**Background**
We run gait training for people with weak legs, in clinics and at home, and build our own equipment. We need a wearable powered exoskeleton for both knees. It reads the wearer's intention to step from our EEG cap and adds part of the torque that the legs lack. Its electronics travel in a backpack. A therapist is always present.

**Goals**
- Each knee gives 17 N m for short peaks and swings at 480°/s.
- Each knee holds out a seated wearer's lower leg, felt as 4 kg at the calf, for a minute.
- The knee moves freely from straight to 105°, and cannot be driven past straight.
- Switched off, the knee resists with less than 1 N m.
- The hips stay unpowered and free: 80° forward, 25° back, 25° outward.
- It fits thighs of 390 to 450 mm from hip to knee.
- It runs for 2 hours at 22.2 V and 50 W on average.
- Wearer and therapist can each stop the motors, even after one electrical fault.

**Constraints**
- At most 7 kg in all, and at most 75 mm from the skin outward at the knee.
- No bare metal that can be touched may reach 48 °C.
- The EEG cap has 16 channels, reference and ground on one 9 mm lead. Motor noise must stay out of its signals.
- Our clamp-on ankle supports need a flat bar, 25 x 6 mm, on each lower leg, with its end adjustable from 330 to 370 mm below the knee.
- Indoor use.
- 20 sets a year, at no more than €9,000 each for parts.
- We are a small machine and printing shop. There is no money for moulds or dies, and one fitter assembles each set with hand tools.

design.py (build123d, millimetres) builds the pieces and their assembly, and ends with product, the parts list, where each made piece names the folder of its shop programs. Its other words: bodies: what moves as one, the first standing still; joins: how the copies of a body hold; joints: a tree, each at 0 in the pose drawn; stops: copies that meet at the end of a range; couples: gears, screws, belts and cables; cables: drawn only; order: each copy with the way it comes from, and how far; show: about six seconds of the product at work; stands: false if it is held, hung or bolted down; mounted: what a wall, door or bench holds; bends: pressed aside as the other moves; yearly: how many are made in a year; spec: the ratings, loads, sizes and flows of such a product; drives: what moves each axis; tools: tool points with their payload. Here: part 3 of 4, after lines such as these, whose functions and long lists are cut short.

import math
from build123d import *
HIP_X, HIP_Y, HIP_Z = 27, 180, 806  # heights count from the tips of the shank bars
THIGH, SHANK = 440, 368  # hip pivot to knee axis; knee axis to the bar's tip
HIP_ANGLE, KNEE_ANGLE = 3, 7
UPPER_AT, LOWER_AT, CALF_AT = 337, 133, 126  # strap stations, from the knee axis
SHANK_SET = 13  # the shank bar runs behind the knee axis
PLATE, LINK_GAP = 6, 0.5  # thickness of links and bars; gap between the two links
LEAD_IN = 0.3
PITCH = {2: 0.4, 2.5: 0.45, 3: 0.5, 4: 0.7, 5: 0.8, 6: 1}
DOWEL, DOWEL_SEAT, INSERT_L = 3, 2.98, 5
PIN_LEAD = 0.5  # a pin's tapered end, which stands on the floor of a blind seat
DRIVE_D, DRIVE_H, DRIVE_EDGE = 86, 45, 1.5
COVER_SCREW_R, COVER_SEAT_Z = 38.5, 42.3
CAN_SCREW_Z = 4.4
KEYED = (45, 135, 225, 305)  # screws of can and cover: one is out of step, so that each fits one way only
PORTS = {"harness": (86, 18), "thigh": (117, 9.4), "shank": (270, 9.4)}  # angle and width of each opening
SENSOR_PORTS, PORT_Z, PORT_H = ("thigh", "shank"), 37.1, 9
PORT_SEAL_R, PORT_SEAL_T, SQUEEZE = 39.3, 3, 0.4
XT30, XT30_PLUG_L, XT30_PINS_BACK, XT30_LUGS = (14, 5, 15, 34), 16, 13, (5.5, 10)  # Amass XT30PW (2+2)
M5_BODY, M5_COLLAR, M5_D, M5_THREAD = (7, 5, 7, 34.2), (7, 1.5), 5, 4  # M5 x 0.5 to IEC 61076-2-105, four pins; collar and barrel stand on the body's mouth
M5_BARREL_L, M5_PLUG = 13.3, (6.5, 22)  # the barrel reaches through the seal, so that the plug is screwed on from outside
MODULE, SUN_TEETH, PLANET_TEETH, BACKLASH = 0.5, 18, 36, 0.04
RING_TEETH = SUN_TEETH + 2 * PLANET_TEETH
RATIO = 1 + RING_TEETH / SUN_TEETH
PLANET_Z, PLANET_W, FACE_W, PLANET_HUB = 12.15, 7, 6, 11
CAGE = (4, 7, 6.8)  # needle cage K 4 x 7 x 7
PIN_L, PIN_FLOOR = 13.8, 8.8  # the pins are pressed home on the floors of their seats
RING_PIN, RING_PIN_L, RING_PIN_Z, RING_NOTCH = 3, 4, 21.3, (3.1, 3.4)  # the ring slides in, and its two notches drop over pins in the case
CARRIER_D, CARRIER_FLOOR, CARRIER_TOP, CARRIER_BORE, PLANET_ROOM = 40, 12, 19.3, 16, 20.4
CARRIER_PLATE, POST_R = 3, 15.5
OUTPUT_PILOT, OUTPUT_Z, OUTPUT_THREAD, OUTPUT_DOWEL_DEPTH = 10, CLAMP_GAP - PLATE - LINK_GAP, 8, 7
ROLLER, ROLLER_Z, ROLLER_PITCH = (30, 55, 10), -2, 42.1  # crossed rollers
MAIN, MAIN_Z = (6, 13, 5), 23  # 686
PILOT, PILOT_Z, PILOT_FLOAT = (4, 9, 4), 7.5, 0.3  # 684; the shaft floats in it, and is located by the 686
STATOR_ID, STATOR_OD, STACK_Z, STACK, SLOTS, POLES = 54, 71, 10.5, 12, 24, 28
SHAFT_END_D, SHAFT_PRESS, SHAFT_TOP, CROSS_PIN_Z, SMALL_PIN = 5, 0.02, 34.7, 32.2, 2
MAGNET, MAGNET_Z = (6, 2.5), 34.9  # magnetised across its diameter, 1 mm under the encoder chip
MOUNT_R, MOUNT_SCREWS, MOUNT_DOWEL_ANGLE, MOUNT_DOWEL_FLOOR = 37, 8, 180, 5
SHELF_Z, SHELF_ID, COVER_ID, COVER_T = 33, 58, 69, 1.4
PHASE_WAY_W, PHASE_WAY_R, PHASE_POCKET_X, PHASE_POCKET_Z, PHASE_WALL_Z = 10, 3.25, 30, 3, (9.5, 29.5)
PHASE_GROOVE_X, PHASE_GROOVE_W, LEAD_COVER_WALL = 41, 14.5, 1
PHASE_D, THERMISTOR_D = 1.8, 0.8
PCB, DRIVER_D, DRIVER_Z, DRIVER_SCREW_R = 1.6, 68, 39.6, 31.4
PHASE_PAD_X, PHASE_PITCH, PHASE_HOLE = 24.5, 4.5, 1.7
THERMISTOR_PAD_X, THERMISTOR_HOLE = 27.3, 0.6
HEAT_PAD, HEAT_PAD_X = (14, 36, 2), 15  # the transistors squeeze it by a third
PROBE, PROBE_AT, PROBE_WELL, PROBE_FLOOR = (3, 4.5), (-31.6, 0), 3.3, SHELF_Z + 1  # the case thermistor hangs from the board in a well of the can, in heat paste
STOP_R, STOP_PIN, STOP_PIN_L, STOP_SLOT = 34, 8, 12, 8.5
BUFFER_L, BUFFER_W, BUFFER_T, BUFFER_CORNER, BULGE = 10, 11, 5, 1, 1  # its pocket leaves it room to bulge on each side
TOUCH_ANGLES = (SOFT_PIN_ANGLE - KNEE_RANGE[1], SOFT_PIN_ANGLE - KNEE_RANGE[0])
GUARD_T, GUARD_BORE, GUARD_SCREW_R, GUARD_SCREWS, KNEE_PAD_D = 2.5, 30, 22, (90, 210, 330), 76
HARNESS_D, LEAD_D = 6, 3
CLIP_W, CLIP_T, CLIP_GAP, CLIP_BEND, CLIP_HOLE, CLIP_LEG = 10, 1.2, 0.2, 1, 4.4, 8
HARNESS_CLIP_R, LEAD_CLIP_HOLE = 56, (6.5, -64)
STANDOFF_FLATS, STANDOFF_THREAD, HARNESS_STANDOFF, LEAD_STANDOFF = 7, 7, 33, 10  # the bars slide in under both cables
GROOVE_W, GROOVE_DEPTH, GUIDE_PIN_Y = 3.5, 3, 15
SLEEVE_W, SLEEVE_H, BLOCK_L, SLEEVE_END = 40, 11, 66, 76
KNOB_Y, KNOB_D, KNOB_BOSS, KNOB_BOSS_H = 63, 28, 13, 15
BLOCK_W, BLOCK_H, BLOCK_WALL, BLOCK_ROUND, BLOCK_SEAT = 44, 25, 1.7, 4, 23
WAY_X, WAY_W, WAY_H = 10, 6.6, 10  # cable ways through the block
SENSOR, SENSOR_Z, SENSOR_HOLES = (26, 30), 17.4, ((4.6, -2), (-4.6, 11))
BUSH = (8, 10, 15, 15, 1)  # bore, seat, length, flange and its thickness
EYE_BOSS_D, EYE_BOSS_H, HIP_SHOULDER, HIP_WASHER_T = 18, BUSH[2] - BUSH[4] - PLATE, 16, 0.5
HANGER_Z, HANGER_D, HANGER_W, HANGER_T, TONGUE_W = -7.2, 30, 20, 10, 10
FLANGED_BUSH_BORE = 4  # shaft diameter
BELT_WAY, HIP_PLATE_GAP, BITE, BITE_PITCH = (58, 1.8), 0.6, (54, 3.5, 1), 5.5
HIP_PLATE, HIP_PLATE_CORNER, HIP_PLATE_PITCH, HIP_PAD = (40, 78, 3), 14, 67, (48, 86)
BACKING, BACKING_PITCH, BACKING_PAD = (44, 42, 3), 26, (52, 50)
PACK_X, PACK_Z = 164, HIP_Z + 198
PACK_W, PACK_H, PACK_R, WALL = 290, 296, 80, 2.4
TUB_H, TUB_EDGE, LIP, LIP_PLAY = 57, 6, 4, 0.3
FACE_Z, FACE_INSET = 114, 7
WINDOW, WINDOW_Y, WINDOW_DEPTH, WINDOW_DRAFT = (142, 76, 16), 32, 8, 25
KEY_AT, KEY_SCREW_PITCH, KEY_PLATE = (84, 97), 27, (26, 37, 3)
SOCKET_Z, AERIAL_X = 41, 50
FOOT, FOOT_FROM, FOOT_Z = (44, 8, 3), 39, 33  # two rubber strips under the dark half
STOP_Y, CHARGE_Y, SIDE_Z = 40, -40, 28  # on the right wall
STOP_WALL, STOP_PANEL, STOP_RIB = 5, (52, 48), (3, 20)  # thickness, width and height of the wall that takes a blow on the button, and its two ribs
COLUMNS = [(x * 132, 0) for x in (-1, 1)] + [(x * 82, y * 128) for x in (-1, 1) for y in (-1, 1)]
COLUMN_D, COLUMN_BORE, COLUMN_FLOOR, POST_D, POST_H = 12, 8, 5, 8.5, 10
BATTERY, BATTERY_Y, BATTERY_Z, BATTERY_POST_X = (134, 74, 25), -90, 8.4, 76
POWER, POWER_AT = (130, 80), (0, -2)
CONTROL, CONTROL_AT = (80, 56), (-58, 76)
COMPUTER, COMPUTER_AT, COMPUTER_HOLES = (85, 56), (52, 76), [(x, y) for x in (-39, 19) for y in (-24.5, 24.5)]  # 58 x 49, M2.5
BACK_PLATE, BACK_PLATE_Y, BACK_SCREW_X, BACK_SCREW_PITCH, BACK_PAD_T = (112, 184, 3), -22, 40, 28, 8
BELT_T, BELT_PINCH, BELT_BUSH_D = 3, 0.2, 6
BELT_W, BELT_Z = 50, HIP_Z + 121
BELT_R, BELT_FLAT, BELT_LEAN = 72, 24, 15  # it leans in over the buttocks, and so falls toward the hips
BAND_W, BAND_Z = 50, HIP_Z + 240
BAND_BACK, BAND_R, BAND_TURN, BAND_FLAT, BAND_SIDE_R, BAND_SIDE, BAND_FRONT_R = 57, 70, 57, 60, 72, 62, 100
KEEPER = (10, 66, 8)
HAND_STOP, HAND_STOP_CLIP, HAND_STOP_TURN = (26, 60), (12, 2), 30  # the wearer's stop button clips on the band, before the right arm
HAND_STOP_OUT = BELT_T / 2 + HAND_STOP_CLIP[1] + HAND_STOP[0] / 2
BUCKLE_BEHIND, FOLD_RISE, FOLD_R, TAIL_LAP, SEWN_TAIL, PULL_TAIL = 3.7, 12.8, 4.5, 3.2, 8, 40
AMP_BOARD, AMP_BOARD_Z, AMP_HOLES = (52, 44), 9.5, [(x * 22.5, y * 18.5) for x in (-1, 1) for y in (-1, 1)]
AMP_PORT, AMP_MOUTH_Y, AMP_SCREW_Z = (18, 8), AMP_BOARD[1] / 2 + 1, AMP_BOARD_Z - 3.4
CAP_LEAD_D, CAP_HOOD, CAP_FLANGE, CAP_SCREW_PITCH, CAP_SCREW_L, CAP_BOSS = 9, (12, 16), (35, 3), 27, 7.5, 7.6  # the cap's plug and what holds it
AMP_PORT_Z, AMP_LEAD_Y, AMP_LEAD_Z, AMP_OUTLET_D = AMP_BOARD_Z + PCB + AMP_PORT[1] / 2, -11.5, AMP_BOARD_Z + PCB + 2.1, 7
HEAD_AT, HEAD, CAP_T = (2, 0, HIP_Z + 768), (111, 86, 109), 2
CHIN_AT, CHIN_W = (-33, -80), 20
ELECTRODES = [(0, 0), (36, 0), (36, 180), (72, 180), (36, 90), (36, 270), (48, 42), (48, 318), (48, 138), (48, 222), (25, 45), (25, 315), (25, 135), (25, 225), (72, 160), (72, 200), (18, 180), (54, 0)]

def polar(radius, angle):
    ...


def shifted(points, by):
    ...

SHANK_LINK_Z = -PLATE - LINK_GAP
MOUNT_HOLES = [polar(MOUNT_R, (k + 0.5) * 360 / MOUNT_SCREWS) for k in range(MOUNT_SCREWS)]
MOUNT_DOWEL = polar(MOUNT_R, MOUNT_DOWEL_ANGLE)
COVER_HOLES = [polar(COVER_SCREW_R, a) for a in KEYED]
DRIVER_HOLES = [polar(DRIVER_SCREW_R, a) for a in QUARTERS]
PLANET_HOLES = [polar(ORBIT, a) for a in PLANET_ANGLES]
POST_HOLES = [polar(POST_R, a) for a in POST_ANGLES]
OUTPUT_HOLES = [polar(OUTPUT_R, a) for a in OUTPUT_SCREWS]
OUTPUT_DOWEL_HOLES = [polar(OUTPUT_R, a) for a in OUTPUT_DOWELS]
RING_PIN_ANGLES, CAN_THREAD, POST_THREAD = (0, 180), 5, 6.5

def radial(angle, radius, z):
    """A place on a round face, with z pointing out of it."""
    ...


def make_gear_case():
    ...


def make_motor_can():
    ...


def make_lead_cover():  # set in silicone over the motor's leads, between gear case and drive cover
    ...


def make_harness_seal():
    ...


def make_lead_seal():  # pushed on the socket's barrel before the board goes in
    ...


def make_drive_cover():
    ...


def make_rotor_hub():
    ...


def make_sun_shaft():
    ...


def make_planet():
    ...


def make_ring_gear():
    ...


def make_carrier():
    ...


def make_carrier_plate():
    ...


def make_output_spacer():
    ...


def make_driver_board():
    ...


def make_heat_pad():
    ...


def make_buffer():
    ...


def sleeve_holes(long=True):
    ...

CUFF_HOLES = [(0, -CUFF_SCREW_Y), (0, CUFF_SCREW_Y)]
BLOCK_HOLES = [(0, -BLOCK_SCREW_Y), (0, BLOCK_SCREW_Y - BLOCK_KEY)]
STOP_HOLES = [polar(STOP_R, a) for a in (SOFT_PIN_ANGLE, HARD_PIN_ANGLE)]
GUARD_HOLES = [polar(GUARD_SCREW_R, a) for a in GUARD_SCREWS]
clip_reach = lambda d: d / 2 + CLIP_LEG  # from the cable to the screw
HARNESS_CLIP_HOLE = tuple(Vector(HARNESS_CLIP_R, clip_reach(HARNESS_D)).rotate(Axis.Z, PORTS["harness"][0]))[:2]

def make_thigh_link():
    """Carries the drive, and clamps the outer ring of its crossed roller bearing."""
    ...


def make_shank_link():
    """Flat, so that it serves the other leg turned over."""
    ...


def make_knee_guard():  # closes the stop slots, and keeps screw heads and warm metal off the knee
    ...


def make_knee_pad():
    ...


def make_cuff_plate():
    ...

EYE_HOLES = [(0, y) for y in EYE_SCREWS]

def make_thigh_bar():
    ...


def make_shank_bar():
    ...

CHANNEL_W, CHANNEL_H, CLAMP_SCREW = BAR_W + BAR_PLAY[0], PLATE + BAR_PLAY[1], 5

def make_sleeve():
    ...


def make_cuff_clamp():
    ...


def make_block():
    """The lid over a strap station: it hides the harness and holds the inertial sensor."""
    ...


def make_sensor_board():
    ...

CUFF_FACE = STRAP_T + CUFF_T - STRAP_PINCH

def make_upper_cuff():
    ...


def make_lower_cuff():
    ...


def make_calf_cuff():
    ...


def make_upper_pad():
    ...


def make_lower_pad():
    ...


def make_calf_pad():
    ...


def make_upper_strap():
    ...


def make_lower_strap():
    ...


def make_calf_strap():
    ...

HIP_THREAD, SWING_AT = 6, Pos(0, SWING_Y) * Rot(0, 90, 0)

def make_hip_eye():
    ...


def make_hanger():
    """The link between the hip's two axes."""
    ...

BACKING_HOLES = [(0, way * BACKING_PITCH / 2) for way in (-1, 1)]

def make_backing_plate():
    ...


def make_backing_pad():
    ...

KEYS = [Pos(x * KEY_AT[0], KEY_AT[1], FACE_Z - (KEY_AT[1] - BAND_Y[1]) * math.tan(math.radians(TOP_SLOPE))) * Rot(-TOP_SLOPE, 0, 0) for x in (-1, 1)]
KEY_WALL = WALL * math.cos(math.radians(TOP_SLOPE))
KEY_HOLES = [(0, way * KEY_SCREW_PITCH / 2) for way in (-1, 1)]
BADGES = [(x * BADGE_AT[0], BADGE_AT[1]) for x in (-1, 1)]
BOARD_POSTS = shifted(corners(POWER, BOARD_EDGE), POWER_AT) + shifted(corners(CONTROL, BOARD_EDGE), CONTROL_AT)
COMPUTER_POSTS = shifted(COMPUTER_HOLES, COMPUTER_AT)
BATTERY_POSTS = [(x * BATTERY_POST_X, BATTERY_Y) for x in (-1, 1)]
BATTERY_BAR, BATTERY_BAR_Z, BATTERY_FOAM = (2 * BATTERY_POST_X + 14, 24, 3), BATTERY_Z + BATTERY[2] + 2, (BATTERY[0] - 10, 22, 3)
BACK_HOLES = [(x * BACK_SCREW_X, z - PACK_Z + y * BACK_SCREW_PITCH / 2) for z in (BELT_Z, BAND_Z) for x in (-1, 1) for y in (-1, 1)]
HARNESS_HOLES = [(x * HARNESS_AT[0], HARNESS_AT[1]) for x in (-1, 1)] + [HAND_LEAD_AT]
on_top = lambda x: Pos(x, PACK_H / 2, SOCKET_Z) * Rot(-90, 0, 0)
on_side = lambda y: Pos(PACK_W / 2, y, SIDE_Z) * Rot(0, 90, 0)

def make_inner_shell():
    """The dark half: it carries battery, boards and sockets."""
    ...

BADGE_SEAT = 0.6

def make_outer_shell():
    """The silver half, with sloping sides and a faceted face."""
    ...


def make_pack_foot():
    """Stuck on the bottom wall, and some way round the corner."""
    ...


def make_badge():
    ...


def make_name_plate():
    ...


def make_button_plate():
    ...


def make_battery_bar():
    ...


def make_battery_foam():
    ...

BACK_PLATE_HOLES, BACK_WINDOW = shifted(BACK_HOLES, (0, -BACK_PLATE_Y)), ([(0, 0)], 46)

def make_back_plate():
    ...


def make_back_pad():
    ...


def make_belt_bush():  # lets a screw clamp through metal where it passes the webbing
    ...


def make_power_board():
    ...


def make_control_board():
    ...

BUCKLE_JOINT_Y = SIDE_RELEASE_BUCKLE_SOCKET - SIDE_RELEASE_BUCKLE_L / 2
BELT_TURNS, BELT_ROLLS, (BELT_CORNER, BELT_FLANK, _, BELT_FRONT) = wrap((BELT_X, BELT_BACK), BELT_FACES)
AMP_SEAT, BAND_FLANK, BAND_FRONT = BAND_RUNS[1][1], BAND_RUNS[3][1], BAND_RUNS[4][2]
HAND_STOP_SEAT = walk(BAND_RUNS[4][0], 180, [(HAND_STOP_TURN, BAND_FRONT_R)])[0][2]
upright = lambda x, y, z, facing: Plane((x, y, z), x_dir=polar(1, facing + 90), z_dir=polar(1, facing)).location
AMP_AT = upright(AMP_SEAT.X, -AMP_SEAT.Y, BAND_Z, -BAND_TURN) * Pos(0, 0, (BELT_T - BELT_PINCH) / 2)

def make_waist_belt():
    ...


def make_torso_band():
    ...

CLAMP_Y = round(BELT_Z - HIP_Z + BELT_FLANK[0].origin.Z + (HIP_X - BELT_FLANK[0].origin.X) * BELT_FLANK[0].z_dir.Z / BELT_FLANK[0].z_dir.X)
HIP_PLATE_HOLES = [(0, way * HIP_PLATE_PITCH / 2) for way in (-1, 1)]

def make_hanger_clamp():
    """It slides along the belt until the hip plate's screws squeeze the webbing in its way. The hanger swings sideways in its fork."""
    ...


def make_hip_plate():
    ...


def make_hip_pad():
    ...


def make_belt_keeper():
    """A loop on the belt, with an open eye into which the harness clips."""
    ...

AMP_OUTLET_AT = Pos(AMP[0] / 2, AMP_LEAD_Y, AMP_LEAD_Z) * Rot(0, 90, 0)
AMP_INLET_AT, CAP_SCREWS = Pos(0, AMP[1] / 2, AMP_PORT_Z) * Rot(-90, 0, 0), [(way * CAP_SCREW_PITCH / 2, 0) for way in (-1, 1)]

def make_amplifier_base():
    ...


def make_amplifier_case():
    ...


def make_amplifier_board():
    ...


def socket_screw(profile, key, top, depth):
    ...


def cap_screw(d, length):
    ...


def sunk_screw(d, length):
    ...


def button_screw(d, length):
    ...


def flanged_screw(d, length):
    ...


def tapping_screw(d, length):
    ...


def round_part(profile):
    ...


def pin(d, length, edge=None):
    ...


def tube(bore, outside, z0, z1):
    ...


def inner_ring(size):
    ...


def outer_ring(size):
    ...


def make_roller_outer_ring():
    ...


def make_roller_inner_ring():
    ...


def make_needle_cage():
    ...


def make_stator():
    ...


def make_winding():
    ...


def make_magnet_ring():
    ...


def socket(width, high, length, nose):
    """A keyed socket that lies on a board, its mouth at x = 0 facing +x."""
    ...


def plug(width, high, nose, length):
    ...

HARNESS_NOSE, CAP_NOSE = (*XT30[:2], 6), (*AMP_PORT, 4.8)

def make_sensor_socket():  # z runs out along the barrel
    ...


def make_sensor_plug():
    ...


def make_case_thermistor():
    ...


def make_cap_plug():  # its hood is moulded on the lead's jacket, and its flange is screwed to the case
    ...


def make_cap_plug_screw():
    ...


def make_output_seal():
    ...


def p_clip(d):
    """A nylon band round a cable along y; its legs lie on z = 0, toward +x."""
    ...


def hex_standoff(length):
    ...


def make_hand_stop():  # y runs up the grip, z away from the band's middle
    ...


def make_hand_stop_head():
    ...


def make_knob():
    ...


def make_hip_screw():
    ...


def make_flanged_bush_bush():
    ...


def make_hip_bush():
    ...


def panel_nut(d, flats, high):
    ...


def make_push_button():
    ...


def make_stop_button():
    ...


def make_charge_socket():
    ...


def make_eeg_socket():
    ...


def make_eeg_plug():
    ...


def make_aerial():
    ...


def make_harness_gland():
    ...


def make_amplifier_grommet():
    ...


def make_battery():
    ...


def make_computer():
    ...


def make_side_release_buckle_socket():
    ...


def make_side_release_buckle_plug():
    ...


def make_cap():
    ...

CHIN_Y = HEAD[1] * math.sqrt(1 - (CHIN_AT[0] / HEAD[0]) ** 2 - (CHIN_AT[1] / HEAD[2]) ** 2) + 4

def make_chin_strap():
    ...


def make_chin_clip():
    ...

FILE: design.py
def on_head(crown, nose, above=0):
    """A place on the cap, with z pointing out of it."""
    (up, out), (x, y) = polar(1, crown), polar(1, nose + 180)
    way = (out * x, out * y, up)
    normal = Vector(*(w / size for w, size in zip(way, HEAD))).normalized()
    return Plane(Vector(HEAD_AT) + Vector(*(w * size for w, size in zip(way, HEAD))) + normal * above, z_dir=normal).location


def make_electrode():
    return round_part([(3, -0.2), (12, -0.2), (12, 1.5, 0.5), (8, 1.5), (8, 3.5, 0.6), (3, 3.5)])


# ---- Places. Each list holds the left leg's, then the right leg's.
SIDES = (-1, 1)
turn, lift, OVER = (lambda angle: Rot(0, 0, angle)), (lambda z: Pos(0, 0, z)), Rot(180, 0, 0)
HIPS = [Plane((HIP_X, s * HIP_Y, HIP_Z), x_dir=(-s, 0, 0), z_dir=(0, s, 0)).location for s in SIDES]
EYES = [at * turn(s * HIP_ANGLE) for at, s in zip(HIPS, SIDES)]
KNEES = [at * Pos(0, -THIGH) for at in EYES]
SHANKS = [at * turn(-s * KNEE_ANGLE) for at, s in zip(KNEES, SIDES)]
ROTORS = [at * turn(-s * KNEE_ANGLE * RATIO) for at, s in zip(KNEES, SIDES)]
PLANET_RATIO = -RING_TEETH / PLANET_TEETH
PLANETS = [at * Pos(x, y) * turn(-s * KNEE_ANGLE * PLANET_RATIO) for at, s in zip(SHANKS, SIDES) for x, y in PLANET_HOLES]
HANDED = [Rot(0, 0, 0), Rot(0, 180, 0)]  # flat pieces are turned over for the right leg
SHANK_LINKS = [at * lift(SHANK_LINK_Z - PLATE / 2) * hand for at, hand in zip(SHANKS, HANDED)]
UPPERS = [at * Pos(0, UPPER_AT) for at in KNEES]
LOWERS = [at * Pos(0, LOWER_AT) for at in KNEES]
CALVES = [at * Pos(-s * SHANK_SET, -CALF_AT, SHANK_LINK_Z) * turn(180) for at, s in zip(SHANKS, SIDES)]
STATIONS = [at for leg in zip(UPPERS, LOWERS, CALVES) for at in leg]
SLEEVES = [at for leg in zip(LOWERS, CALVES) for at in leg]
INWARD = lift(-PLATE) * Rot(-90, 0, 0)
PACK = upright(PACK_X, 0, PACK_Z, 0)
BACK_PLATE_AT = PACK * Pos(0, BACK_PLATE_Y, BELT_PINCH - BELT_T) * Rot(0, 180, 0)
BACKING_AT = AMP_AT * lift(BELT_PINCH - BELT_T) * Rot(0, 180, 0)
HANGERS = [at * lift(HANGER_Z - HANGER_T / 2) for at in HIPS]
SWINGS = [at * SWING_AT for at in HANGERS]
HIP_PLATES = [at * Pos(0, CLAMP_Y, -HANGER_T / 2 - HIP_PLATE_GAP) * Rot(0, 180, 0) for at in HANGERS]
on_side_of = lambda s, v: Vector(v.X, s * v.Y, v.Z)
KEEPERS = [lift(BELT_Z) * Plane(on_side_of(s, BELT_CORNER[1].origin), x_dir=on_side_of(s, BELT_CORNER[1].x_dir) * -s, z_dir=on_side_of(s, BELT_CORNER[1].z_dir)).location
           * lift((BELT_FLAT - KEEPER[2]) / 2) for s in SIDES]
BAND_KEEPERS = [upright(at.X, at.Y, BAND_Z, heading) for at, heading in ((AMP_SEAT, 90 + BAND_TURN), (BAND_FLANK, 180))]  # for the hand stop's lead
BUCKLES = [Plane((front.X - BUCKLE_BEHIND, BUCKLE_JOINT_Y, z + front.Z), x_dir=(0, 1, 0), z_dir=(-1, 0, 0)).location for front, z in ((BELT_FRONT[2].origin, BELT_Z), (BAND_FRONT, BAND_Z))]
CHIN = Pos(HEAD_AT) * Pos(CHIN_AT[0], 0, CHIN_AT[1])
GLANDS = [PACK * Pos(x, y) * OVER for x, y in HARNESS_HOLES]
AMP_SOCKET = AMP_AT * Pos(0, AMP_MOUTH_Y, AMP_PORT_Z) * turn(90)
AMP_INLET, AMP_OUTLET = AMP_AT * AMP_INLET_AT, AMP_AT * AMP_OUTLET_AT
HAND_STOP_AT = upright(HAND_STOP_SEAT.X, HAND_STOP_SEAT.Y, BAND_Z, 90 + HAND_STOP_TURN)
HARNESS_CLIPS = [at * Pos(*HARNESS_CLIP_HOLE, HARNESS_STANDOFF) * turn(PORTS["harness"][0] + 90) for at in KNEES]
LEAD_CLIPS = [at * Pos(-s * LEAD_CLIP_HOLE[0], LEAD_CLIP_HOLE[1], SHANK_LINK_Z + LEAD_STANDOFF) * turn(90 - s * 90) for at, s in zip(SHANKS, SIDES)]
BUFFERS = [at * turn(TOUCH_ANGLES[0]) * OVER * lift(-BUFFER_T / 2) for at in SHANK_LINKS]
GUARDS = [at * lift(SHANK_LINK_Z - PLATE) * Rot(0, 180, 0) for at in SHANKS]


def port(name):
    """The mouth of a socket."""
    _, high, _, mouth = M5_BODY if name in SENSOR_PORTS else XT30
    return turn(PORTS[name][0]) * Pos(mouth, 0, DRIVER_Z - high / 2)


def barrel(name, out=0):
    return port(name) * Rot(0, 90, 0) * lift(out)


def port_seal(name):
    return radial(PORTS[name][0], PORT_SEAL_R, PORT_Z)


def each(places, points=((0, 0),), z=0, then=Location()):
    return [at * Pos(x, y, z) * then for at in places for x, y in points]


def copies(places, piece):
    return [at * piece for at in places]


if __name__ == "__main__":
    insert = lambda d: tube(d, d + 1, -INSERT_L, 0)
    assembly = Compound(children=[
        PACK * make_inner_shell(),  # Inner shell-1
        PACK * make_outer_shell(),  # Outer shell-1
        *copies(each([PACK], COLUMNS, TUB_H - COLUMN_FLOOR, OVER), flanged_screw(3, 10)),  # Shell screw
        *copies(each([PACK], COLUMNS, TUB_H, OVER) + each([PACK], BOARD_POSTS, POST_H) + each([PACK], BATTERY_POSTS, BATTERY_BAR_Z) + each([PACK], BACK_HOLES, 0, OVER) + each([AMP_AT], BACKING_HOLES, 0, OVER), insert(3)),  # Insert M3
        *copies(each([PACK], COMPUTER_POSTS, POST_H), insert(2.5)),  # Computer insert
        *copies(each([PACK], BADGES, FACE_Z - BADGE_SEAT), make_badge())[:1],  # Left badge
        *copies(each([PACK], BADGES, FACE_Z - BADGE_SEAT), make_badge())[1:],  # Right badge
        PACK * Pos(0, WINDOW_Y, FACE_Z - WINDOW_DEPTH) * make_name_plate(),  # Name plate-1
        *copies([PACK * lift(FOOT_Z) * hand for hand in HANDED], make_pack_foot()),  # Pack foot
        *copies(each([PACK * at for at in KEYS], z=-KEY_WALL - KEY_PLATE[2]), make_button_plate()),  # Button plate
        *copies(each([PACK * at for at in KEYS], KEY_HOLES), button_screw(3, 6)),  # Button screw
        PACK * KEYS[0] * lift(-KEY_WALL) * make_push_button(),  # Power switch-1
        PACK * KEYS[1] * lift(-KEY_WALL) * make_push_button(),  # Start button-1
        *copies(each([PACK * at for at in KEYS], z=-KEY_WALL - KEY_PLATE[2]) + [PACK * on_side(STOP_Y) * lift(-STOP_WALL)], panel_nut(16, 19, 3)),  # Nut M16
        PACK * on_side(STOP_Y) * make_stop_button(),  # Stop button-1
        HAND_STOP_AT * make_hand_stop(),  # Hand stop-1
        HAND_STOP_AT * Pos(0, HAND_STOP[1] / 2, HAND_STOP_OUT) * Rot(-90, 0, 0) * make_hand_stop_head(),  # Hand stop head-1
        PACK * on_side(CHARGE_Y) * make_charge_socket(),  # Charge socket-1
        PACK * on_top(0) * make_eeg_socket(),  # EEG socket-1
        PACK * on_top(0) * make_eeg_plug(),  # EEG plug-1
        *copies(GLANDS, make_harness_gland()),  # Harness gland
        *copies(each([PACK * on_side(CHARGE_Y), PACK * on_top(0), *GLANDS], z=-WALL), panel_nut(12, 14, 3)),  # Nut M12
        PACK * on_top(AERIAL_X) * make_aerial(),  # Aerial-1
        PACK * on_top(AERIAL_X) * lift(-WALL) * panel_nut(6.35, 8, 2),  # Aerial nut-1
        PACK * Pos(0, BATTERY_Y, BATTERY_Z) * make_battery(),  # Battery-1
        PACK * Pos(0, BATTERY_Y, BATTERY_BAR_Z - BATTERY_FOAM[2]) * make_battery_foam(),  # Battery foam-1
        PACK * Pos(0, BATTERY_Y, BATTERY_BAR_Z) * make_battery_bar(),  # Battery bar-1
        *copies(each([PACK], BATTERY_POSTS, BATTERY_BAR_Z + BATTERY_BAR[2]), button_screw(3, 8)),  # Battery screw
        PACK * Pos(*POWER_AT, POST_H) * make_power_board(),  # Power board-1
        PACK * Pos(*CONTROL_AT, POST_H) * make_control_board(),  # Control board-1
        *copies(each([PACK], BOARD_POSTS, POST_H + PCB), button_screw(3, 6)),  # Board screw
        PACK * Pos(*COMPUTER_AT, POST_H) * make_computer(),  # Computer-1
        *copies(each([PACK], COMPUTER_POSTS, POST_H + PCB), cap_screw(2.5, 6)),  # Computer screw
        BACK_PLATE_AT * make_back_plate(),  # Back plate-1
        BACK_PLATE_AT * lift(BACK_PLATE[2]) * make_back_pad(),  # Back pad-1
        *copies(each([BACK_PLATE_AT], BACK_PLATE_HOLES, BACK_PLATE[2]), sunk_screw(3, 10)),  # Back screw
        *copies(each([BACKING_AT], BACKING_HOLES, BELT_PINCH - BELT_T) + each([BACK_PLATE_AT], BACK_PLATE_HOLES, BELT_PINCH - BELT_T), make_belt_bush()),  # Belt bush
        lift(BELT_Z) * make_waist_belt(),  # Waist belt-1
        lift(BAND_Z) * make_torso_band(),  # Torso band-1
        *copies(KEEPERS + BAND_KEEPERS, make_belt_keeper()),  # Belt keeper
        *copies(BUCKLES, make_side_release_buckle_socket()),  # Buckle socket
        *copies(BUCKLES, make_side_release_buckle_plug()),  # Buckle plug
        BACKING_AT * make_backing_plate(),  # Backing plate-1
        *copies(each(HIP_PLATES, HIP_PLATE_HOLES, HIP_PLATE[2]) + each([BACKING_AT], BACKING_HOLES, BACKING[2]), sunk_screw(3, 10)),  # Backing screw
        BACKING_AT * lift(BACKING[2]) * make_backing_pad(),  # Backing pad-1
        AMP_AT * make_amplifier_base(),  # Amplifier base-1
        AMP_AT * make_amplifier_case(),  # Amplifier case-1
        AMP_AT * lift(AMP_BOARD_Z) * make_amplifier_board(),  # Amplifier board-1
        *copies(each([AMP_AT], AMP_HOLES, AMP_SCREW_Z, OVER), tapping_screw(2.2, 9.5)),  # Amplifier screw
        AMP_SOCKET * socket(*AMP_PORT, 7, CAP_NOSE),  # Cap socket-1
        AMP_SOCKET * make_cap_plug(),  # Cap plug-1
        *copies(each([AMP_INLET], CAP_SCREWS), insert(2.5)),  # Cap plug insert
        *copies(each([AMP_INLET], CAP_SCREWS, CAP_FLANGE[1]), make_cap_plug_screw()),  # Cap plug screw
        AMP_OUTLET * make_amplifier_grommet(),  # Amplifier grommet-1
        Pos(HEAD_AT) * make_cap(),  # Cap-1
        CHIN * make_chin_strap(),  # Chin strap-1
        *copies([CHIN * Pos(-4, s * (CHIN_Y + CAP_T / 2), -4) * Rot(-s * 90, 0, 0) for s in SIDES], make_chin_clip()),  # Chin clip
        *copies([on_head(*at) for at in ELECTRODES], make_electrode()),  # Electrode
        *copies(HANGERS, make_hanger_clamp()),  # Hanger clamp
        *copies(HIP_PLATES, make_hip_plate()),  # Hip plate
        *copies(each(HIP_PLATES, z=HIP_PLATE[2]), make_hip_pad()),  # Hip pad
        *copies(HANGERS, make_hanger()),  # Hanger
        *copies([at * end * lift(TONGUE_W / 2) for at in SWINGS for end in (Location(), OVER)], make_flanged_bush_bush()),  # Hanger bush
        *copies(each(SWINGS, z=-HANGER_W / 2), pin(FLANGED_BUSH_BORE, HANGER_W)),  # Hanger pin
        *copies(each(HIPS, z=HANGER_Z), make_hip_screw()),  # Hip screw
        *copies(EYES, make_hip_eye()),  # Hip eye
        *copies(each(EYES, z=-PLATE), make_hip_bush()),  # Hip bush
        *copies(each(EYES, z=EYE_BOSS_H), tube(BUSH[0] + 0.2, BUSH[3], 0, HIP_WASHER_T)),  # Hip washer
        *copies(each(EYES, EYE_HOLES, PLATE), button_screw(4, 12)),  # Eye screw
        *copies(KNEES, make_thigh_bar()),  # Thigh bar
        *copies(CALVES, make_shank_bar()),  # Shank bar
        *copies(KNEES, make_thigh_link()),  # Thigh link
        *copies(SHANK_LINKS, make_shank_link()),  # Shank link
        *copies(UPPERS, make_cuff_plate()),  # Cuff plate
        *copies(UPPERS, make_cuff_clamp()),  # Cuff clamp
        *copies(each(UPPERS, z=PLATE + 10), socket_screw([(0, -10), (CLAMP_SCREW, -10, 0.6), (CLAMP_SCREW, 0), (0, 0)], 2.5, 0, 2.3)),  # Cuff set screw
        *copies(each(UPPERS, sleeve_holes(False), SLEEVE_H), button_screw(3, 16)),  # Clamp screw
        *copies(SLEEVES, make_sleeve()),  # Sleeve
        *copies(each(SLEEVES, sleeve_holes(), SLEEVE_H), button_screw(3, 16)),  # Sleeve screw
        *copies(each(SLEEVES, [(0, KNOB_Y)], PLATE + 10), make_knob()),  # Knob
        *copies(each(STATIONS, [(0, GUIDE_PIN_Y)], -PLATE), pin(DOWEL, 8)),  # Guide pin
        *copies(STATIONS, make_block()),  # Block
        *copies(each(STATIONS, BLOCK_HOLES, BLOCK_SEAT), button_screw(3, 16)),  # Block screw
        *copies(each(SLEEVES, z=SENSOR_Z), make_sensor_board()),  # Sensor board
        *copies(each(SLEEVES, SENSOR_HOLES, SENSOR_Z, OVER), tapping_screw(2.2, 6)),  # Sensor screw
        *copies(each(UPPERS, then=INWARD), make_upper_cuff()),  # Upper cuff
        *copies(each(UPPERS, then=INWARD), make_upper_pad()),  # Upper pad
        UPPERS[0] * INWARD * make_upper_strap(),  # Left upper strap-1
        UPPERS[1] * INWARD * HANDED[1] * make_upper_strap(),  # Right upper strap-1
        *copies(each(LOWERS, then=INWARD), make_lower_cuff()),  # Lower cuff
        *copies(each(LOWERS, then=INWARD), make_lower_pad()),  # Lower pad
        LOWERS[0] * INWARD * make_lower_strap(),  # Left lower strap-1
        LOWERS[1] * INWARD * HANDED[1] * make_lower_strap(),  # Right lower strap-1
        *copies(each(CALVES, then=turn(180) * INWARD), make_calf_cuff()),  # Calf cuff
        *copies(each(CALVES, then=turn(180) * INWARD), make_calf_pad()),  # Calf pad
        CALVES[0] * turn(180) * INWARD * make_calf_strap(),  # Left calf strap-1
        CALVES[1] * turn(180) * INWARD * HANDED[1] * make_calf_strap(),  # Right calf strap-1
        *copies(each(STATIONS, CUFF_HOLES, -PLATE - CUFF_FACE, OVER), sunk_screw(4, 10)),  # Cuff screw
        *copies(KNEES, make_gear_case()),  # Gear case
        *copies(KNEES, make_motor_can()),  # Motor can
        *copies(KNEES, make_drive_cover()),  # Drive cover
        *copies(KNEES, make_lead_cover()),  # Lead cover
        *copies(each(KNEES, MOUNT_HOLES, -PLATE, OVER), sunk_screw(3, 12)),  # Mount screw
        *copies(each(KNEES, [MOUNT_DOWEL], MOUNT_DOWEL_FLOOR, OVER), pin(DOWEL, 10, PIN_LEAD)),  # Mount dowel
        *copies([at * radial(a, DRIVE_D / 2, CAN_SCREW_Z) for at in KNEES for a in KEYED], button_screw(2.5, 6)),  # Can screw
        *copies(each(KNEES, COVER_HOLES, COVER_SEAT_Z), cap_screw(2.5, 8)),  # Cover screw
        *copies(each(KNEES, z=STACK_Z), make_stator()),  # Stator
        *copies(each(KNEES, z=STACK_Z), make_winding()),  # Winding
        *copies(each(ROTORS, z=STACK_Z), make_magnet_ring()),  # Magnet ring
        *copies(ROTORS, make_rotor_hub()),  # Rotor hub
        *copies(ROTORS, make_sun_shaft()),  # Sun shaft
        *copies([at * radial(0, -6, CROSS_PIN_Z) for at in ROTORS], tube(1.2, SMALL_PIN, 0, 12)),  # Rotor pin
        *copies(each(ROTORS, z=MAGNET_Z), round_part([(0, 0), (MAGNET[0], 0, 0.2), (*MAGNET, 0.2), (0, MAGNET[1])])),  # Encoder magnet
        *copies(each(KNEES, z=MAIN_Z), outer_ring(MAIN)),  # Main bearing outer
        *copies(each(ROTORS, z=MAIN_Z), inner_ring(MAIN)),  # Main bearing inner
        *copies(each(SHANKS, z=PILOT_Z), outer_ring(PILOT)),  # Pilot bearing outer
        *copies(each(ROTORS, z=PILOT_Z), inner_ring(PILOT)),  # Pilot bearing inner
        *copies(each(KNEES, z=ROLLER_Z), make_roller_outer_ring()),  # Roller bearing outer
        *copies(each(SHANKS, z=ROLLER_Z), make_roller_inner_ring()),  # Roller bearing inner
        *copies(each(KNEES, z=-PLATE), make_output_seal()),  # Output seal
        *copies(KNEES, make_ring_gear()),  # Ring gear
        *copies([at * radial(a, STATOR_ID / 2 - RING_PIN_L - 0.2, RING_PIN_Z) for at in KNEES for a in RING_PIN_ANGLES], tube(1.8, RING_PIN, 0, RING_PIN_L)),  # Ring pin
        *copies(SHANKS, make_carrier()),  # Carrier
        *copies(each(SHANKS, z=CARRIER_TOP), make_carrier_plate()),  # Carrier plate
        *copies(each(SHANKS, POST_HOLES, CARRIER_TOP + CARRIER_PLATE), sunk_screw(3, 8)),  # Carrier screw
        *copies(each(SHANKS, PLANET_HOLES, PIN_FLOOR), pin(CAGE[0], PIN_L, PIN_LEAD)),  # Planet pin
        *copies(each(PLANETS, z=PLANET_Z), make_planet()),  # Planet
        *copies(each(PLANETS, z=PLANET_Z + 0.1), make_needle_cage()),  # Needle cage
        *copies(SHANKS, make_output_spacer()),  # Output spacer
        *copies(each(SHANKS, OUTPUT_HOLES, SHANK_LINK_Z - PLATE, OVER), button_screw(4, 12)),  # Output screw
        *copies(each(SHANKS, OUTPUT_DOWEL_HOLES, OUTPUT_Z + OUTPUT_DOWEL_DEPTH, OVER), pin(DOWEL, 12, PIN_LEAD)),  # Output dowel
        *copies(each(KNEES, STOP_HOLES, 0, OVER), pin(STOP_PIN, STOP_PIN_L, LEAD_IN)),  # Knee stop pin
        *copies(BUFFERS, make_buffer()),  # Buffer
        *copies(GUARDS, make_knee_guard()),  # Knee guard
        *copies(each(GUARDS, GUARD_HOLES, GUARD_T), sunk_screw(3, 8)),  # Guard screw
        *copies(each(GUARDS, z=GUARD_T), make_knee_pad()),  # Knee pad
        *copies(each(KNEES, z=DRIVER_Z), make_driver_board()),  # Driver board
        *copies(each(KNEES, DRIVER_HOLES, DRIVER_Z + PCB), cap_screw(2, 6)),  # Driver screw
        *copies(each(KNEES, [(HEAT_PAD_X, 0)], DRIVE_H - COVER_T - HEAT_PAD[2]), make_heat_pad()),  # Heat pad
        *copies(each(KNEES, [PROBE_AT], DRIVER_Z), make_case_thermistor()),  # Case thermistor
        *copies(each(KNEES, then=port("harness")), socket(*XT30[:3], HARNESS_NOSE)),  # Harness socket
        *copies(each(KNEES, then=port("harness")), plug(*HARNESS_NOSE, XT30_PLUG_L)),  # Harness plug
        *copies(each(KNEES, then=port_seal("harness")), make_harness_seal()),  # Harness seal
        *copies(each(HARNESS_CLIPS, z=-HARNESS_STANDOFF), hex_standoff(HARNESS_STANDOFF)),  # Harness standoff
        *copies(each(LEAD_CLIPS, z=-LEAD_STANDOFF), hex_standoff(LEAD_STANDOFF)),  # Lead standoff
        *copies(each(HARNESS_CLIPS, [(-clip_reach(HARNESS_D), 0)]), p_clip(HARNESS_D)),  # Harness clip
        *copies(each(LEAD_CLIPS, [(-clip_reach(LEAD_D), 0)]), p_clip(LEAD_D)),  # Lead clip
        *copies(each([at for leg in zip(HARNESS_CLIPS, LEAD_CLIPS) for at in leg], z=2 * CLIP_T + CLIP_GAP), button_screw(4, 8)),  # Clip screw

        *copies([at * barrel(name) for at in KNEES for name in SENSOR_PORTS], make_sensor_socket()),  # Sensor socket
        *copies([at * barrel(name, M5_BARREL_L) for at in KNEES for name in SENSOR_PORTS], make_sensor_plug()),  # Sensor plug
        *copies([at * port_seal(name) for at in KNEES for name in SENSOR_PORTS], make_lead_seal()),  # Lead seal
    ])


# ---- The product
def made(folder, material, finish):
    return {"folder": folder, "material": material, "finish": finish}


def unit(name, material, finish, grams, *threads):
    """A bought unit; each thread is (male, diameter, pitch, from z, to z)."""
    listed = [{"male": male, "d": d, "pitch": pitch, "from": [0, 0, a], "to": [0, 0, b]} for male, d, pitch, a, b in threads]
    return {"bought": name, "material": material, "finish": finish, "grams": grams, **({"threads": listed} if listed else {})}


def standard(name, finish="blackened steel"):
    return {"bought": name, "finish": finish}


def named(name, count=1, first=0):
    return [f"{name}-{first + i + 1}" for i in range(count)]


def spot(place, x=0, y=0, z=0):
    return list((place * Pos(x, y, z)).position)


def way(place, x=0, y=0, z=1):
    return list(((place * Pos(x, y, z)).position - place.position).normalized())


def put(names, direction=None, travel=60, **how):
    return {"put": names, **({"from": list(direction), "travel": travel} if direction else {}), **how}


def against(direction):
    return [-v for v in direction]


AL, AL_HARD, AL_SHEET = "aluminium 6061-T6", "aluminium 7075-T6", "aluminium 5052-H32"
GEAR_STEEL, RING_STEEL = "case-hardening steel 16MnCr5", "alloy steel 42CrMo4"
BLACK, NAVY = "black anodised", "#24233a"
MOTOR = "frameless outer-rotor torque motor 78 x 12, 24 slots, 28 poles, 24 V, 1 N m, 2.9 N m peak, with a 10k thermistor in the winding"
MOTOR_RATED, MOTOR_PEAK, EFFICIENCY = 1, 2.96, 0.97  # N m, with the driver's peak current 2% above the motor's listed one, and what the planetary stage passes on
CROSSED = "crossed roller bearing 30 x 55 x 10, split outer ring, 8.36 kN"
PENDANT = "emergency stop pendant with belt clip and four-core lead, 30 mm head, twist release, 2 NC"
EEG_CAP, BUCKLE = "EEG cap, 16 Ag/AgCl electrodes, reference and ground, with chin strap and shielded lead", "side-release buckle 50 mm, acetal, black"
PIECES = {
    "Inner shell": made("inner_shell", "PETG", "#4a4a52 paint"),
    "Outer shell": made("outer_shell", "PETG", "#b4b4be paint"),
    "Left badge": made("badge", "acrylic", "#4438a0 plastic"),
    "Right badge": made("badge", "acrylic", "#4a2c30 plastic"),
    "Name plate": made("name_plate", AL_SHEET, "aluminium"),
    "Button plate": made("button_plate", "stainless steel 304", "stainless steel"),
    "Battery foam": made("battery_foam", "foam", "black foam"),
    "Battery bar": made("battery_bar", AL_SHEET, "aluminium"),
    "Power board": made("power_board", "FR4", "green"),
    "Control board": made("control_board", "FR4", "green"),
    "Back plate": made("back_plate", AL_SHEET, "aluminium"),
    "Back pad": made("back_pad", "foam", "black foam"),
    "Waist belt": made("waist_belt", "fabric", f"{NAVY} fabric"),
    "Torso band": made("torso_band", "fabric", "black fabric"),
    "Belt keeper": made("belt_keeper", "PA12", "grey plastic"),
    "Belt bush": made("belt_bush", AL, "aluminium"),
    "Backing plate": made("backing_plate", AL_SHEET, "aluminium"),
    "Backing pad": made("backing_pad", "foam", "black foam"),
    "Amplifier base": made("amplifier_base", "PA12", "black plastic"),
    "Amplifier case": made("amplifier_case", "PA12", "black plastic"),
    "Amplifier board": made("amplifier_board", "FR4", "green"),
    "Hanger": made("hanger", AL_HARD, "#6e6a68 anodised"),
    "Hanger clamp": made("hanger_clamp", AL_HARD, "#6e6a68 anodised"),
    "Hip plate": made("hip_plate", AL_SHEET, "aluminium"),
    "Hip pad": made("hip_pad", "foam", "black foam"),
    "Hip eye": made("hip_eye", AL_HARD, "#6e6a68 anodised"),
    "Thigh bar": made("thigh_bar", AL_HARD, BLACK),
    "Shank bar": made("shank_bar", AL_HARD, BLACK),
    "Thigh link": made("thigh_link", AL_HARD, BLACK),
    "Shank link": made("shank_link", AL_HARD, BLACK),
    "Cuff plate": made("cuff_plate", AL, BLACK),
    "Cuff clamp": made("cuff_clamp", AL, BLACK),
    "Sleeve": made("sleeve", AL, BLACK),
    "Block": made("block", "PA12", "#22212c plastic"),
    "Sensor board": made("sensor_board", "FR4", "green"),
    **{f"{name} {kind}": made(f"{name.lower()}_{kind}", material, finish) for name in ("Upper", "Lower", "Calf")
       for kind, material, finish in (("cuff", "PA12", "black plastic"), ("pad", "foam", "black foam"))},
    # two-faced hook-and-loop webbing, drawn closed on its own lap
    **{f"{side} {name} strap": made(f"{name}_strap", "fabric", "black fabric") for side in ("Left", "Right") for name in ("upper", "lower", "calf")},
    "Gear case": made("gear_case", AL, BLACK),
    "Motor can": made("motor_can", AL, BLACK),
    "Drive cover": made("drive_cover", AL, BLACK),
    "Rotor hub": made("rotor_hub", AL_HARD, "aluminium"),
    "Sun shaft": made("sun_shaft", GEAR_STEEL, "steel"),
    "Planet": made("planet", GEAR_STEEL, "steel"),
    "Ring gear": made("ring_gear", RING_STEEL, "steel"),
    "Carrier": made("carrier", AL_HARD, "aluminium"),
    "Carrier plate": made("carrier_plate", AL_HARD, "aluminium"),
    "Output spacer": made("output_spacer", AL, "#6e6a68 anodised"),
    "Buffer": made("buffer", "rubber PU", "black rubber"),  # cast polyurethane sheet, 60 Shore D
    "Knee guard": made("knee_guard", "PA12", "black plastic"),
    "Knee pad": made("knee_pad", "foam", "black foam"),
    "Lead cover": made("lead_cover", "PA12", "black plastic"),
    "Harness seal": made("harness_seal", "rubber EPDM", "black rubber"),
    "Lead seal": made("lead_seal", "rubber EPDM", "black rubber"),
    "Driver board": made("driver_board", "FR4", "green"),
    "Heat pad": made("heat_pad", "silicone", "grey rubber"),
    "Stator": unit(MOTOR, "laminated silicon steel", "steel", 92),
    "Winding": unit(MOTOR, "copper, potted", "copper", 62),
    "Magnet ring": unit(MOTOR, "steel ring with neodymium magnets", "nickel", 67),
    "Roller bearing outer": unit(CROSSED, "bearing steel", "ground steel", 70.7),
    "Roller bearing inner": unit(CROSSED, "bearing steel", "ground steel", 49.3),
    **{f"{name} bearing {ring}": {"bought": f"BEARING {size}"} for name, size in (("Main", 686), ("Pilot", 684)) for ring in ("outer", "inner")},
    "Output seal": unit("shaft seal G 40 x 47 x 4, one lip, NBR", "rubber NBR", "black rubber", 3.3),
    "Needle cage": unit("needle roller cage K 4 x 7 x 7", "bearing steel", "steel", 0.5),
    "Encoder magnet": {"bought": "MAGNET 6x2.5"},
    "Planet pin": unit("hardened needle roller 4 x 13.8, grade G2, 0 to -0.004, DIN 5402-3", "bearing steel", "ground steel", 1.35),
    "Knee stop pin": unit("hardened cylindrical roller 8 x 12, DIN 5402-1", "bearing steel", "ground steel", 4.7),
    "Rotor pin": unit("spring pin 2 x 12, ISO 8752", "spring steel", "blackened steel", 0.2),
    "Ring pin": unit("spring pin 3 x 4, ISO 8752", "spring steel", "blackened steel", 0.14),
    **{name: standard(f"ISO2338 {size}", "steel") for name, size in (("Guide pin", "3x8"), ("Mount dowel", "3x10"), ("Output dowel", "3x12"), ("Hanger pin", "4x20"))},
    **{name: standard(size) for name, size in (
        ("Button screw", "ISO7380 M3x6"), ("Battery screw", "ISO7380 M3x8"), ("Board screw", "ISO7380 M3x6"), ("Computer screw", "ISO4762 M2.5x6"),
        ("Back screw", "ISO10642 M3x10"), ("Backing screw", "ISO10642 M3x10"), ("Amplifier screw", "TAPPING 2.2x9.5"), ("Eye screw", "ISO7380 M4x12"), ("Cuff set screw", "ISO4026 M5x10"),
        ("Clamp screw", "ISO7380 M3x16"), ("Sleeve screw", "ISO7380 M3x16"), ("Block screw", "ISO7380 M3x16"), ("Sensor screw", "TAPPING 2.2x6"), ("Cuff screw", "ISO10642 M4x10"),
        ("Mount screw", "ISO10642 M3x12"), ("Can screw", "ISO7380 M2.5x6"), ("Carrier screw", "ISO10642 M3x8"), ("Output screw", "ISO7380 M4x12"), ("Driver screw", "ISO4762 M2x6"),
        ("Guard screw", "ISO10642 M3x8"), ("Clip screw", "ISO7380 M4x8"))},
    "Cover screw": standard("ISO4762 M2.5x8", "stainless steel"),
    "Shell screw": unit("flanged button head socket screw M3 x 10, class 10.9, ISO 7380-2", "steel", "blackened steel", 0.85, (True, 3, PITCH[3], 0, -10)),  # tightened to 0.15 N m
    "Insert M3": {"bought": "INSERT M3x5"},
    **{name: {"bought": "INSERT M2.5x5"} for name in ("Computer insert", "Cap plug insert")},
    "Knob": unit("fluted knob 28 with M5 x 10 stud", "pa6 on a steel stud", "black plastic", 9, (True, CLAMP_SCREW, 0.8, 0, -10)),
    "Hip screw": unit("low-head shoulder screw 8 x 16, M6 x 6, with locking patch", "stainless steel 304", "stainless steel", 10.7, (True, HIP_THREAD, 1, 0, -PLATE)),
    "Hip bush": unit("dry-running polymer collar bush, bore 8, seat 10, length 15", "filled pa6 with solid lubricant", "dark grey plastic", 0.75),
    "Hanger bush": unit("flanged plain bush 4 x 5.5 x 4, flange 9.5, plastic", "filled pa6 with solid lubricant", "dark grey plastic", 0.12),
    "Hip washer": unit("dry-running polymer thrust washer 8 x 15 x 0.5", "filled pa6 with solid lubricant", "dark grey plastic", 0.1),
    **{name: unit(f"hexagon standoff M4 x {length}, male-female, 7 across flats, brass, blackened", "brass", "black", grams, (True, 4, 0.7, 0, -PLATE), (False, 4, 0.7, length, length - STANDOFF_THREAD))
       for name, length, grams in (("Harness standoff", HARNESS_STANDOFF, 11.8), ("Lead standoff", LEAD_STANDOFF, 3.5))},
    **{name: {**unit(f"nylon P-clip {d} mm, 10 wide, M4, black", "pa6", "black plastic", grams), "flexible": True} for name, d, grams in (("Harness clip", HARNESS_D, 0.65), ("Lead clip", LEAD_D, 0.5))},
    "Harness socket": unit("board socket XT30PW (2+2), right angle, 30 A peak, with CAN pair", "pa6", "black plastic", 1.5),
    "Harness plug": unit("cable plug XT30 (2+2), overmoulded, 30 A peak, with CAN pair", "pa6", "black plastic", 2),
    "Sensor socket": unit("circular board socket M5, 4 pins, keyed, right angle, with soldered shell legs", "nickel brass", "nickel", 2.2, (True, M5_D, 0.5, M5_BARREL_L - M5_THREAD - 1, M5_BARREL_L)),
    "Sensor plug": unit("circular cable plug M5, 4 pins, keyed, overmoulded, with knurled coupling ring", "pa6", "black plastic", 1, (False, M5_D, 0.5, -M5_THREAD, 0)),
    "Case thermistor": unit("thermistor 10k NTC, 1%, in a metal sleeve 3 x 4.5", "nickel brass", "nickel", 0.15),
    "Cap socket": unit("board socket, 20 pins, 1.27 mm, keyed", "pa6", "black plastic", 1),
    "Cap plug": unit("hooded cable plug, 20 pins, 1.27 mm, keyed, overmoulded on a 9 mm lead, with screw flange", "pa6", "black plastic", 5),
    "Cap plug screw": unit("captive knurled thumb screw M2.5 x 7.5", "nickel brass", "black", 2, (True, 2.5, 0.45, 0, -CAP_SCREW_L)),
    "Amplifier grommet": unit("strain relief grommet for a 7 mm hole, 5 mm cable", "rubber", "black rubber", 0.3),
    "Power switch": unit("stainless anti-vandal switch for a 16 mm hole, latching, 3 A", "stainless steel 304", "stainless steel", 16, (True, 16, 1, 0, -15)),
    "Start button": unit("stainless anti-vandal switch for a 16 mm hole, momentary, 3 A", "stainless steel 304", "stainless steel", 16, (True, 16, 1, 0, -15)),
    "Stop button": unit("emergency stop button 16 mm, 30 mm head, twist release, 2 NC", "pa6", "red plastic", 16, (True, 16, 1, -0.5, -9.5)),
    "Hand stop": unit(PENDANT, "pa6", "black plastic", 30),
    "Hand stop head": unit(PENDANT, "pa6", "red plastic", 6),
    "Nut M16": unit("panel nut M16 x 1", "nickel brass", "nickel", 2.4, (False, 16, 1, 0, -3)),
    "Nut M12": unit("panel nut M12 x 1", "nickel brass", "nickel", 1.5, (False, 12, 1, 0, -3)),
    "Charge socket": unit("DC barrel socket, panel 5.5 x 2.5, M12, 5 A", "pa6, glass-filled", "black plastic", 2.6, (True, 12, 1, 0, -14)),
    "EEG socket": unit("circular connector M12, 4 pins, panel", "nickel brass", "black", 12, (True, 12, 1, 0, -12), (True, 12, 1, 3, 9)),
    "EEG plug": unit("circular cable plug M12, 4 pins", "pa6", "black plastic", 12, (False, 12, 1, 4, 9)),
    "Harness gland": unit("low cable gland M12 x 1, cable 4 to 6.5 mm", "pa6", "black plastic", 3, (True, 12, 1, 0, -9)),
    "Pack foot": unit("self-adhesive rubber bumper strip 44 x 8 x 3", "rubber", "black rubber", 1.2),
    "Aerial": unit("stub aerial 2.4 GHz, bulkhead 1/4-36", "pa6", "white plastic", 6, (True, 6.35, 0.706, 0, -9)),
    "Aerial nut": unit("panel nut 1/4-36", "nickel brass", "nickel", 0.5, (False, 6.35, 0.706, 0, -2)),
    "Battery": unit("lithium-ion battery 6S1P 21700, 22.2 V 5 Ah, 30 A, with protection board and thermistor", "lithium cells in shrink sleeve", "blue plastic", 470),
    "Computer": unit("single-board computer 85 x 56 with radio and heat sink, 5 V 4 W", "FR4", "green", 55),
    "Buckle socket": unit(BUCKLE, "pom", "black plastic", 12.2),
    "Buckle plug": unit(BUCKLE, "pom", "black plastic", 10.8),
    "Cap": unit(EEG_CAP, "fabric", "#22222e fabric", 70),
    "Chin strap": unit(EEG_CAP, "fabric", "black fabric", 10),
    "Chin clip": unit(EEG_CAP, "pom", "white plastic", 0.6),
    "Electrode": unit(EEG_CAP, "silver chloride in a plastic holder", "#2c2c38 plastic", 1.5),
}


def cable(d, *runs, finish="black rubber"):
    """Each run is a body, a place, and points in that place with their directions."""
    return {"d": d, "finish": finish, "through": [[body, spot(place, *at), way(place, *heading)] for body, place, points in runs for at, heading in points]}


UP, DOWN, OUT, IN, PLUS_X, MINUS_X, WAIST = (0, 1, 0), (0, -1, 0), (0, 0, 1), (0, 0, -1), (1, 0, 0), (-1, 0, 0), lift(HIP_Z)
WAY_Z, LEAD_Z = SLEEVE_H + HARNESS_D / 2 + 0.2, SLEEVE_H + WAY_H - LEAD_D / 2 - 0.3
# connectors on the backpack's boards, from each board's middle, and their height over it
POWER_PORTS = {"battery": (0, -32), "left": (-38, -22), "right": (38, -22), "charge": (24, -33), "stop": (56, 12), "hand": (56, 2), "switch": (-54, 24), "start": (-54, 14), "control": (-30, 35)}
CONTROL_PORTS = {"power": (20, -22), "computer": (30, 0), "eeg": (18, 22)}
HEADER_H, SENSOR_PORT_Y = 7, -11
on_power = lambda name: (*shifted([POWER_PORTS[name]], POWER_AT)[0], POST_H + PCB + HEADER_H)
on_control = lambda name: (*shifted([CONTROL_PORTS[name]], CONTROL_AT)[0], POST_H + PCB + HEADER_H)
MOTOR_LEADS = [*((PHASE_D, lane, PHASE_PAD_X, colour) for lane, colour in ((-1, "red"), (0, "yellow"), (1, "blue"))), *((THERMISTOR_D, lane, THERMISTOR_PAD_X, "white") for lane in (-0.5, 0.5))]


def motor_lead(lane, pad_x):
    """From the winding through the flange's pocket, up the outside of the can's wall, and over it into the driver board."""
    bend, y, up = 3 * PHASE_D, lane * (PHASE_D + THERMISTOR_D + 0.2), PHASE_GROOVE_X + PHASE_D / 2 + 0.1
    (low, high), spread, pad_y = PHASE_WALL_Z, lane * (PHASE_PITCH - 1), lane * PHASE_PITCH
    return [((up - bend - polar(bend, 15)[0], y, low - polar(bend, 15)[1]), (0.27, 0, -1)), ((up - bend, y, low - bend), PLUS_X), ((up, y, low), OUT), ((up, y, high), OUT),
            ((up - bend, y, high + bend), MINUS_X), ((pad_x + bend, spread, high + bend), (-1, 0.15 * lane, 0)), ((pad_x, pad_y, DRIVER_Z + PCB / 2), OUT)]


bodies, joins, joints, stops, couples, drives, tools, cables, bends, legs = {"trunk": []}, [], [], [], [], [], [], [], [], []
